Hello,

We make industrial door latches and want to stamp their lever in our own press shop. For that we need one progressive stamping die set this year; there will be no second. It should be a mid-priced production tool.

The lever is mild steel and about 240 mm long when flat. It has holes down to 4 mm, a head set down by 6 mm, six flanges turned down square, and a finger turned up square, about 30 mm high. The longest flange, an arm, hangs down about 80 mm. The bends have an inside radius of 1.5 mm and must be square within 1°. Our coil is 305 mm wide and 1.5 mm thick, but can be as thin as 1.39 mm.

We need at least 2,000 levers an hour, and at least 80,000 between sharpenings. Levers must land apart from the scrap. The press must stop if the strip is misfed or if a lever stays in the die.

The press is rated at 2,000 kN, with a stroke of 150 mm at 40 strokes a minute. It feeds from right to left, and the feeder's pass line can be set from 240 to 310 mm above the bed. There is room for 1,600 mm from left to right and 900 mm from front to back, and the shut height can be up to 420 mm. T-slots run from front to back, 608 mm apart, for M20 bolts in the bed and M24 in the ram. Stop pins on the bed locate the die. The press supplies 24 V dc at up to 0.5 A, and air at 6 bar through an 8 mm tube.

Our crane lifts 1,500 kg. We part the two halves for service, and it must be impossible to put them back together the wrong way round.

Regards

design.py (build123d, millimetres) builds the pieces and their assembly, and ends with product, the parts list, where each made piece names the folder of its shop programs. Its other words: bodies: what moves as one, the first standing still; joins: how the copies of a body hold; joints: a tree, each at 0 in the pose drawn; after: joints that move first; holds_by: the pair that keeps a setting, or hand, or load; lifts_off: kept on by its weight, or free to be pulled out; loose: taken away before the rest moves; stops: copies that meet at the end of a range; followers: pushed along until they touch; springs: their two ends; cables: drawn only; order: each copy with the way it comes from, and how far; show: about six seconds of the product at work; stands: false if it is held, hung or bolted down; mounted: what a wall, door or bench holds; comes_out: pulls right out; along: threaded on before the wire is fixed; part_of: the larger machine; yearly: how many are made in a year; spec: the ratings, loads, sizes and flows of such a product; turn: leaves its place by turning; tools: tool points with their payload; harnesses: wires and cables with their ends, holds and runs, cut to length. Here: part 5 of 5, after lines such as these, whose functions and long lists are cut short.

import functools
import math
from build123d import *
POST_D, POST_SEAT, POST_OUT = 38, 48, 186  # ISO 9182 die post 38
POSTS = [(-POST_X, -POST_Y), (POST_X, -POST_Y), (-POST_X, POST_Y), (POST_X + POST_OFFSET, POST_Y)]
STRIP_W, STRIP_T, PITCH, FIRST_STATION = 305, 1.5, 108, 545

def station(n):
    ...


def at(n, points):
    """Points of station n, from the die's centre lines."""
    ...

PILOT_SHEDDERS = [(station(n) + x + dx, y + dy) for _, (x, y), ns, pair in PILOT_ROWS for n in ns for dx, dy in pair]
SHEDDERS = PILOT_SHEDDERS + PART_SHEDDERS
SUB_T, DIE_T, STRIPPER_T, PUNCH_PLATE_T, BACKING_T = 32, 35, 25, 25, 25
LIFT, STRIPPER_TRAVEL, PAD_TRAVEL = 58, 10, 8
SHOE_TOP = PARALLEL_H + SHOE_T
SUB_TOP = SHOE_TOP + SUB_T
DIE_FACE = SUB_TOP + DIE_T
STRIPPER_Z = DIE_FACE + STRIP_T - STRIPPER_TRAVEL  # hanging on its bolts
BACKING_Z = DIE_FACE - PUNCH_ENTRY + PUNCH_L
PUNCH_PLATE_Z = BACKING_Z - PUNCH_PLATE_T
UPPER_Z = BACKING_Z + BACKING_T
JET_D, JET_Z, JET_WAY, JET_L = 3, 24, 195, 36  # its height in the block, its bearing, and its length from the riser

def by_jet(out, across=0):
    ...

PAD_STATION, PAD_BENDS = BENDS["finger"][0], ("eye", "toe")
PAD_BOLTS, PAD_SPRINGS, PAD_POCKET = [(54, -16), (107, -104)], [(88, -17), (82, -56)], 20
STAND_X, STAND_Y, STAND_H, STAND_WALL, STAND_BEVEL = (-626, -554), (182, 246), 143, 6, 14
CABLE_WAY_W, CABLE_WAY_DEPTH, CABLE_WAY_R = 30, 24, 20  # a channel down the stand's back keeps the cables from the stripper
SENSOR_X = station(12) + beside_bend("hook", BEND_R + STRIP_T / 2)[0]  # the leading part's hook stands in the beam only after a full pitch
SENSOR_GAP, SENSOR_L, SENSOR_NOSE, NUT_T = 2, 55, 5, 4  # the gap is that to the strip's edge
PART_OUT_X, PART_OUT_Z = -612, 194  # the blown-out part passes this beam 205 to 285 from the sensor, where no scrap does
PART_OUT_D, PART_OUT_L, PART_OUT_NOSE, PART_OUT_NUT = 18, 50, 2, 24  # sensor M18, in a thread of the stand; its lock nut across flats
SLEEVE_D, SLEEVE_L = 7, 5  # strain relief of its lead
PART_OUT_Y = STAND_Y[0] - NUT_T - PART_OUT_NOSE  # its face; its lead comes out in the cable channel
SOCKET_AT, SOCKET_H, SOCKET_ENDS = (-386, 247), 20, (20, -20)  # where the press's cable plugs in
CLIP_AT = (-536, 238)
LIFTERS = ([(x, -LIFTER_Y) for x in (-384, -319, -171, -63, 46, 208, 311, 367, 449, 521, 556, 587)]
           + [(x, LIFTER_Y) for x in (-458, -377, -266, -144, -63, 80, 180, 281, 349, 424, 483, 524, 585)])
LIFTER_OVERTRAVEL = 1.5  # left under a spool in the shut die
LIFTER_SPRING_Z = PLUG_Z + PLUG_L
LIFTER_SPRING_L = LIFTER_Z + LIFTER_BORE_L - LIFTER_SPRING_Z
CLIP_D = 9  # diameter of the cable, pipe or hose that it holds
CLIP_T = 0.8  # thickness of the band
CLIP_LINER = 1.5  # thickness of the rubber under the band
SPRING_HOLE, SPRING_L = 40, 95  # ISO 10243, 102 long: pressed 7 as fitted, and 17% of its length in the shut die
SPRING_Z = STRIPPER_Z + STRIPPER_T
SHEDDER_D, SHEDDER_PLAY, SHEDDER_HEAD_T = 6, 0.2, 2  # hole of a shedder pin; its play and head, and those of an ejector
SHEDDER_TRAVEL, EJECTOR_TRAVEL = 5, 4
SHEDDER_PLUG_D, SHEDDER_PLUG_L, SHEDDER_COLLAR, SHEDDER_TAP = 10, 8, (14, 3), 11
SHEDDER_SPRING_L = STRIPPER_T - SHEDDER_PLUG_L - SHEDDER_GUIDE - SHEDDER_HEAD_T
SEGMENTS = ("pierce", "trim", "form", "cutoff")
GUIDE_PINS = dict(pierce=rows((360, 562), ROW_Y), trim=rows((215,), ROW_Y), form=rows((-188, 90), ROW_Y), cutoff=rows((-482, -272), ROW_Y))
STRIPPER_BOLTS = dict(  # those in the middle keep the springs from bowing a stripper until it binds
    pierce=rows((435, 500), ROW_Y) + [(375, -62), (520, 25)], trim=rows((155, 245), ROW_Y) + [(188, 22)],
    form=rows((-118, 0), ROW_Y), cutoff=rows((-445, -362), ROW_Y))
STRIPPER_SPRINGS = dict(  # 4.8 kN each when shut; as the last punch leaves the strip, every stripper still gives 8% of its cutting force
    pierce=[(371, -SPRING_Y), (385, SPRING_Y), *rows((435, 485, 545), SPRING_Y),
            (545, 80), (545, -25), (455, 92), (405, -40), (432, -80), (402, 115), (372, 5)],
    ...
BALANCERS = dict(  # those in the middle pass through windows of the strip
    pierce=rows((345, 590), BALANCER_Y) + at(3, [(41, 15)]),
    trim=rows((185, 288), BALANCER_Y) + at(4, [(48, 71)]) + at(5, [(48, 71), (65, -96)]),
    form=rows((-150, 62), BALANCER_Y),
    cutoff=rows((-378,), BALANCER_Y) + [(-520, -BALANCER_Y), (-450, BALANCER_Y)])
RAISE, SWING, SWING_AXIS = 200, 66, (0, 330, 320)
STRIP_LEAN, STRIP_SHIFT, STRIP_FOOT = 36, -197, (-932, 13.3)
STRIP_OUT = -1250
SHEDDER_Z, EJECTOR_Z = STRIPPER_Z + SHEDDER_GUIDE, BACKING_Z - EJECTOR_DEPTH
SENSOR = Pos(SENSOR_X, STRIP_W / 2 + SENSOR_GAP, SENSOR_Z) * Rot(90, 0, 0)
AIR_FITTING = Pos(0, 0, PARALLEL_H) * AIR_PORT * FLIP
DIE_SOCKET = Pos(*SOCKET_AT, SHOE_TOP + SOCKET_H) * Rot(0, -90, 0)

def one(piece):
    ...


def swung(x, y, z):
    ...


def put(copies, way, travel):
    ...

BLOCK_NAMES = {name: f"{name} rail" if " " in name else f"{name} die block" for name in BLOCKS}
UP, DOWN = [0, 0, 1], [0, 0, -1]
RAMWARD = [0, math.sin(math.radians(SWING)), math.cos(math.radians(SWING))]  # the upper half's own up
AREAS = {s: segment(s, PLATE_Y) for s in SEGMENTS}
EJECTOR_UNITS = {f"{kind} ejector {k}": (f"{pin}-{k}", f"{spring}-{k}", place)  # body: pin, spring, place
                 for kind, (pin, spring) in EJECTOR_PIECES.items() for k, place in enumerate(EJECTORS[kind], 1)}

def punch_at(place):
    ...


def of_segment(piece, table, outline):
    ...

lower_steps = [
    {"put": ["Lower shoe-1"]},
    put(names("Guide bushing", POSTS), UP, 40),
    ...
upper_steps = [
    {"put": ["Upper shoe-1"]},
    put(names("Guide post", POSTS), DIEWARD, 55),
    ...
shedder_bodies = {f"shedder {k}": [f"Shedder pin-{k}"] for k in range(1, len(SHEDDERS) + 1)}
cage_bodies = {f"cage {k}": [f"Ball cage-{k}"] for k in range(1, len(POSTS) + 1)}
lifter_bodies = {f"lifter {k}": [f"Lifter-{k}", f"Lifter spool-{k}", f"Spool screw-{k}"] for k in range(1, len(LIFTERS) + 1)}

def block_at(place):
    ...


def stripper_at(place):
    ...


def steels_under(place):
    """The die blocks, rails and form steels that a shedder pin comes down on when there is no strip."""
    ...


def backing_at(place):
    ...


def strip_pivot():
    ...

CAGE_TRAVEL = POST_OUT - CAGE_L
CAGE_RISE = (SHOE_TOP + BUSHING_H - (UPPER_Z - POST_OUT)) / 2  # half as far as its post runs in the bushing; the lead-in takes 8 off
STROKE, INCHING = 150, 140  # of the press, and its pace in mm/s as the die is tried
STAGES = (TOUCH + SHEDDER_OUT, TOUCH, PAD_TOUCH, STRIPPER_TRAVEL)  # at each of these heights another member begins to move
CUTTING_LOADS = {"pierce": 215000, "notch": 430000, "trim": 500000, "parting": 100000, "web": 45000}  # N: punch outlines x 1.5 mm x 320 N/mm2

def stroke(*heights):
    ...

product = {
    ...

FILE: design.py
    "joints": [
        # The upper half runs on its posts, bolted to the ram. The die has no hinge: for service a crane lifts that half
        # out of the bushings and turns it in its slings
        {"name": "ram", "type": "turn-slide", "on": "lower die", "moves": "upper die", "at": SWING_AXIS, "axis": UP, "about": [1, 0, 0],
         "range": {"slide": [-RAISE, 0], "turn": [0, SWING]}, "after": {"ram.turn": SWING}, "comes_out": True, "lifts_off": True},
        *[{"name": f"{s} stripper", "type": "slide", "on": "upper die", "moves": f"{s} stripper", "at": swung(*GUIDE_PINS[s][0], STRIPPER_Z),
           "axis": RAMWARD, "range": [0, PUNCH_PLATE_Z - STRIPPER_Z - STRIPPER_T - SHEDDER_COLLAR[1]]} for s in SEGMENTS],
        *[{"name": pin, "type": "slide", "on": stripper_at(p), "moves": pin, "at": swung(*p, STRIPPER_Z), "axis": RAMWARD, "range": [0, SHEDDER_TRAVEL]}
          for pin, p in zip(shedder_bodies, SHEDDERS)],
        *[{"name": pin, "type": "slide", "on": "upper die", "moves": pin, "at": swung(*p, EJECTOR_Z), "axis": RAMWARD, "range": [0, EJECTOR_TRAVEL]}
          for pin, (*_, p) in EJECTOR_UNITS.items()],
        # Its balls roll each cage up its post at half the ram's pace
        *[{"name": cage, "type": "slide", "on": "upper die", "moves": cage, "at": swung(*p, UPPER_Z - POST_OUT), "axis": RAMWARD, "range": [0, CAGE_TRAVEL],
           "holds_by": "load"} for cage, p in zip(cage_bodies, POSTS)],
        *[{"name": lifter, "type": "slide", "on": "lower die", "moves": lifter, "at": [*p, DIE_FACE], "axis": UP, "range": [-LIFT - LIFTER_OVERTRAVEL, 0]}
          for lifter, p in zip(lifter_bodies, LIFTERS)],
        {"name": "pad", "type": "slide", "on": "lower die", "moves": "pad", "at": [*at(PAD_STATION, PAD_BOLTS)[0], SUB_TOP], "axis": UP, "range": [-PAD_TRAVEL, 0]},
        {"name": "feed", "type": "turn-slide", "on": "lifter 5", "moves": "strip", "at": strip_pivot(), "axis": [1, 0, 0],
         "range": {"slide": [STRIP_OUT, -STRIP_SHIFT], "turn": [-STRIP_LEAN, 0]}, "after": {"feed.slide": STRIP_OUT}, "comes_out": True, "loose": True},
    ],
    "stops": [
        {"joint": "ram.slide", "at": -RAISE, "between": ["Upper shoe-1", "Stop post-1"]},
        *[{"joint": f"{s} stripper", "at": 0, "between": [of_segment("Stripper bolt", STRIPPER_BOLTS, AREAS[s])[0], backing_at(STRIPPER_BOLTS[s][0])]} for s in SEGMENTS],
        *[{"joint": f"shedder {k}", "at": 0, "between": [f"Shedder pin-{k}", one(stripper_at(p))]} for k, p in enumerate(SHEDDERS, 1)],
        *[{"joint": body, "at": 0, "between": [pin, punch_at(p)]} for body, (pin, _, p) in EJECTOR_UNITS.items()],
        *[{"joint": cage, "at": 0, "between": [f"Ball cage-{k}", f"Cage retainer-{k}"]} for k, cage in enumerate(cage_bodies, 1)],
        *[{"joint": f"lifter {k}", "at": 0, "between": [f"Lifter-{k}", block_at(p)]} for k, p in enumerate(LIFTERS, 1)],
        *[{"joint": f"lifter {k}", "at": -LIFT - LIFTER_OVERTRAVEL, "between": [f"Lifter spool-{k}", block_at(p)]} for k, p in enumerate(LIFTERS, 1)],
        {"joint": "pad", "at": 0, "between": ["Pad bolt-1", "Middle die plate-1"]},
        {"joint": "pad", "at": -PAD_TRAVEL, "between": ["Pressure pad-1", "Middle die plate-1"]},
    ],
    # These are the partners in an empty die. At work strippers, pad and shedder pins bear on the strip, the pins at the cut-off on the
    # finished part, and the ejectors on their slugs
    "followers": [
        *[{"joint": f"{s} stripper", "between": [of_segment("Balancer", BALANCERS, AREAS[s])[0], block_at(BALANCERS[s][0])], "toward": -1} for s in SEGMENTS],
        *[{"joint": f"lifter {k}", "between": [f"Lifter spool-{k}", one(stripper_at(p))], "toward": 1} for k, p in enumerate(LIFTERS, 1)],
        *[{"joint": f"shedder {k}", "between": [f"Shedder pin-{k}", *steels_under(p)], "toward": -1} for k, p in enumerate(PILOT_SHEDDERS, 1)],
        {"joint": "pad", "between": ["Pressure pad-1", "Pad driver-1"], "toward": 1},
    ],
    "springs": [
        *[{"copy": c, "from": [f"{s} stripper", swung(*p, SPRING_Z)], "to": ["upper die", swung(*p, SPRING_Z + SPRING_L)]}
          for s in SEGMENTS for c, p in zip(of_segment("Stripper spring", STRIPPER_SPRINGS, AREAS[s]), STRIPPER_SPRINGS[s])],
        *[{"copy": f"Shedder spring-{k}", "from": [f"shedder {k}", swung(*p, SHEDDER_Z + SHEDDER_HEAD_T)],
           "to": [stripper_at(p), swung(*p, SHEDDER_Z + SHEDDER_HEAD_T + SHEDDER_SPRING_L)]} for k, p in enumerate(SHEDDERS, 1)],
        *[{"copy": spring, "from": [body, swung(*p, EJECTOR_Z + SHEDDER_HEAD_T)], "to": ["upper die", swung(*p, BACKING_Z)]}
          for body, (_, spring, p) in EJECTOR_UNITS.items()],
        *[{"copy": f"Lifter spring-{k}", "from": ["lower die", [*p, LIFTER_SPRING_Z]], "to": [f"lifter {k}", [*p, LIFTER_SPRING_Z + LIFTER_SPRING_L]]}
          for k, p in enumerate(LIFTERS, 1)],
        *[{"copy": f"Pad spring-{k}", "from": ["lower die", [*p, SHOE_TOP]], "to": ["pad", [*p, SUB_TOP + PAD_TRAVEL + PAD_POCKET]]}
          for k, p in enumerate(at(PAD_STATION, PAD_SPRINGS), 1)],
    ],
    # Supply: 24 V dc, 0.3 A, from the press's die protection unit, through the die socket. The misfeed sensor's PNP output goes back
    # on pin 4 to that unit's input. The hook of the leading part stands in the beam only if the feed has ended within 2 of the pitch, which
    # the pilots correct. The signal must be off during the feed and on after it; if not, the unit opens the press's stop circuit.
    # The part-out sensor shares the supply and a plug for two cables, and answers on pin 2. Between 25 and 100 degrees after the bottom of the
    # stroke it must come on and go off again; if not, the part still lies in the die, and the unit stops the press at the top.
    # Air: 6 bar, from the press's blow-off valve, which its cam switch opens from 20 to 80 degrees after the bottom of the stroke.
    "harnesses": [{
        "name": "Die sensors",
        "ends": {"sensor": {"on": "Misfeed sensor-1", "by": "M12 4", "at": list((SENSOR * Pos(0, 0, -SENSOR_L)).position), "out": [0, 1, 0], "exit": DOWN},
                 "part": {"on": "Part-out sensor-1", "by": "lead", "at": [PART_OUT_X, PART_OUT_Y + PART_OUT_L + SLEEVE_L, PART_OUT_Z], "out": [0, 1, 0]},
                 "socket": {"on": "Die socket-1", "by": "M12 4", "at": list((DIE_SOCKET * Pos(0, 0, SOCKET_ENDS[0])).position), "out": [-1, 0, 0],
                            "fitted_in_place": True}},  # this plug is wired once the part-out sensor has been screwed in
        "holds": {"clip": {"by": "Clip liner-1", "at": [*CLIP_AT, SHOE_TOP + CLIP_D / 2 + CLIP_LINER + CLIP_T], "along": [1, 0, 0]}},
        "runs": [["sensor", 150, [SENSOR_X + CABLE_WAY_W / 4, STAND_Y[1] - CABLE_WAY_DEPTH / 2, SHOE_TOP + CABLE_WAY_W + CABLE_WAY_R], "clip", 95, "socket"],
                 ["part", 110, [PART_OUT_X, STAND_Y[1], SHOE_TOP + CABLE_WAY_W], "clip"]],
        "cables": [{"kind": "3x0.34 PUR cable", "d": 4.7, "from": "sensor", "to": "socket",
                    "cores": [["+24V", "1", "1", "brown", 0.2], ["0V", "3", "3", "blue", 0.2], ["FED", "4", "4", "black", 0.02]]},
                   {"kind": "3x0.34 PUR cable", "d": 4.7, "from": "part", "to": "socket",
                    "cores": [["+24V", "1", "1", "brown", 0.1], ["0V", "3", "3", "blue", 0.1], ["OUT", "4", "2", "black", 0.02]]}],
    }],
    "tools": [{"on": "Notch die block-1", "at": [station(3), 0, DIE_FACE], "payload_kg": 5}],  # the strip, which all blocks and lifters share
    "order": [*lower_steps, {"group": "upper die", "steps": upper_steps}, put(["@upper die"], UP, 100), put(["Strip-1"], [0, -1, 0], 100)],
    "show": [
        {"move": {"feed.slide": STRIP_OUT}, "seconds": 0.6},
        {"move": {"feed.turn": -STRIP_LEAN}, "seconds": 0.5},
        {"move": {"feed.slide": -STRIP_SHIFT}, "seconds": 1},
        {"move": {"ram.turn": SWING}, "seconds": 1},
        *stroke(RAISE, 2 * CAGE_RISE, *STAGES, 0, *STAGES[::-1], STROKE),
        {"move": {"feed.slide": -STRIP_SHIFT - PITCH}, "seconds": 0.7},
    ],
    "spec": {
        "grams": 1350000,  # an estimate from the plate sizes, without the strip
        "size": [1400, 950, 1035],  # opened, without the strip
        "volts": 24, "watts": 7,
        "work": [{"drive": "ram.slide", "by": "motor", "out": "pierce stripper", "travel": STRIPPER_TRAVEL}],  # the motor is the press's
        "loads": [{"on": one(BLOCK_NAMES[name]), "newtons": newtons, "way": DOWN} for name, newtons in CUTTING_LOADS.items()],
        "mates": [["Lower shoe-1", "M20"], ["Upper shoe-1", "M20"], ["Die socket-1", "M12 male"], ["Misfeed sensor-1", "sensor M12"],
                  ["Part-out sensor-1", "sensor M18"], ["Air fitting-1", "push-in 8"]],
        "flows": [{"of": "air", "bar": 6, "in": list(AIR_FITTING.position), "out": [*by_jet(JET_L - 1), SUB_TOP + JET_Z], "bore": JET_D}],
    },
}
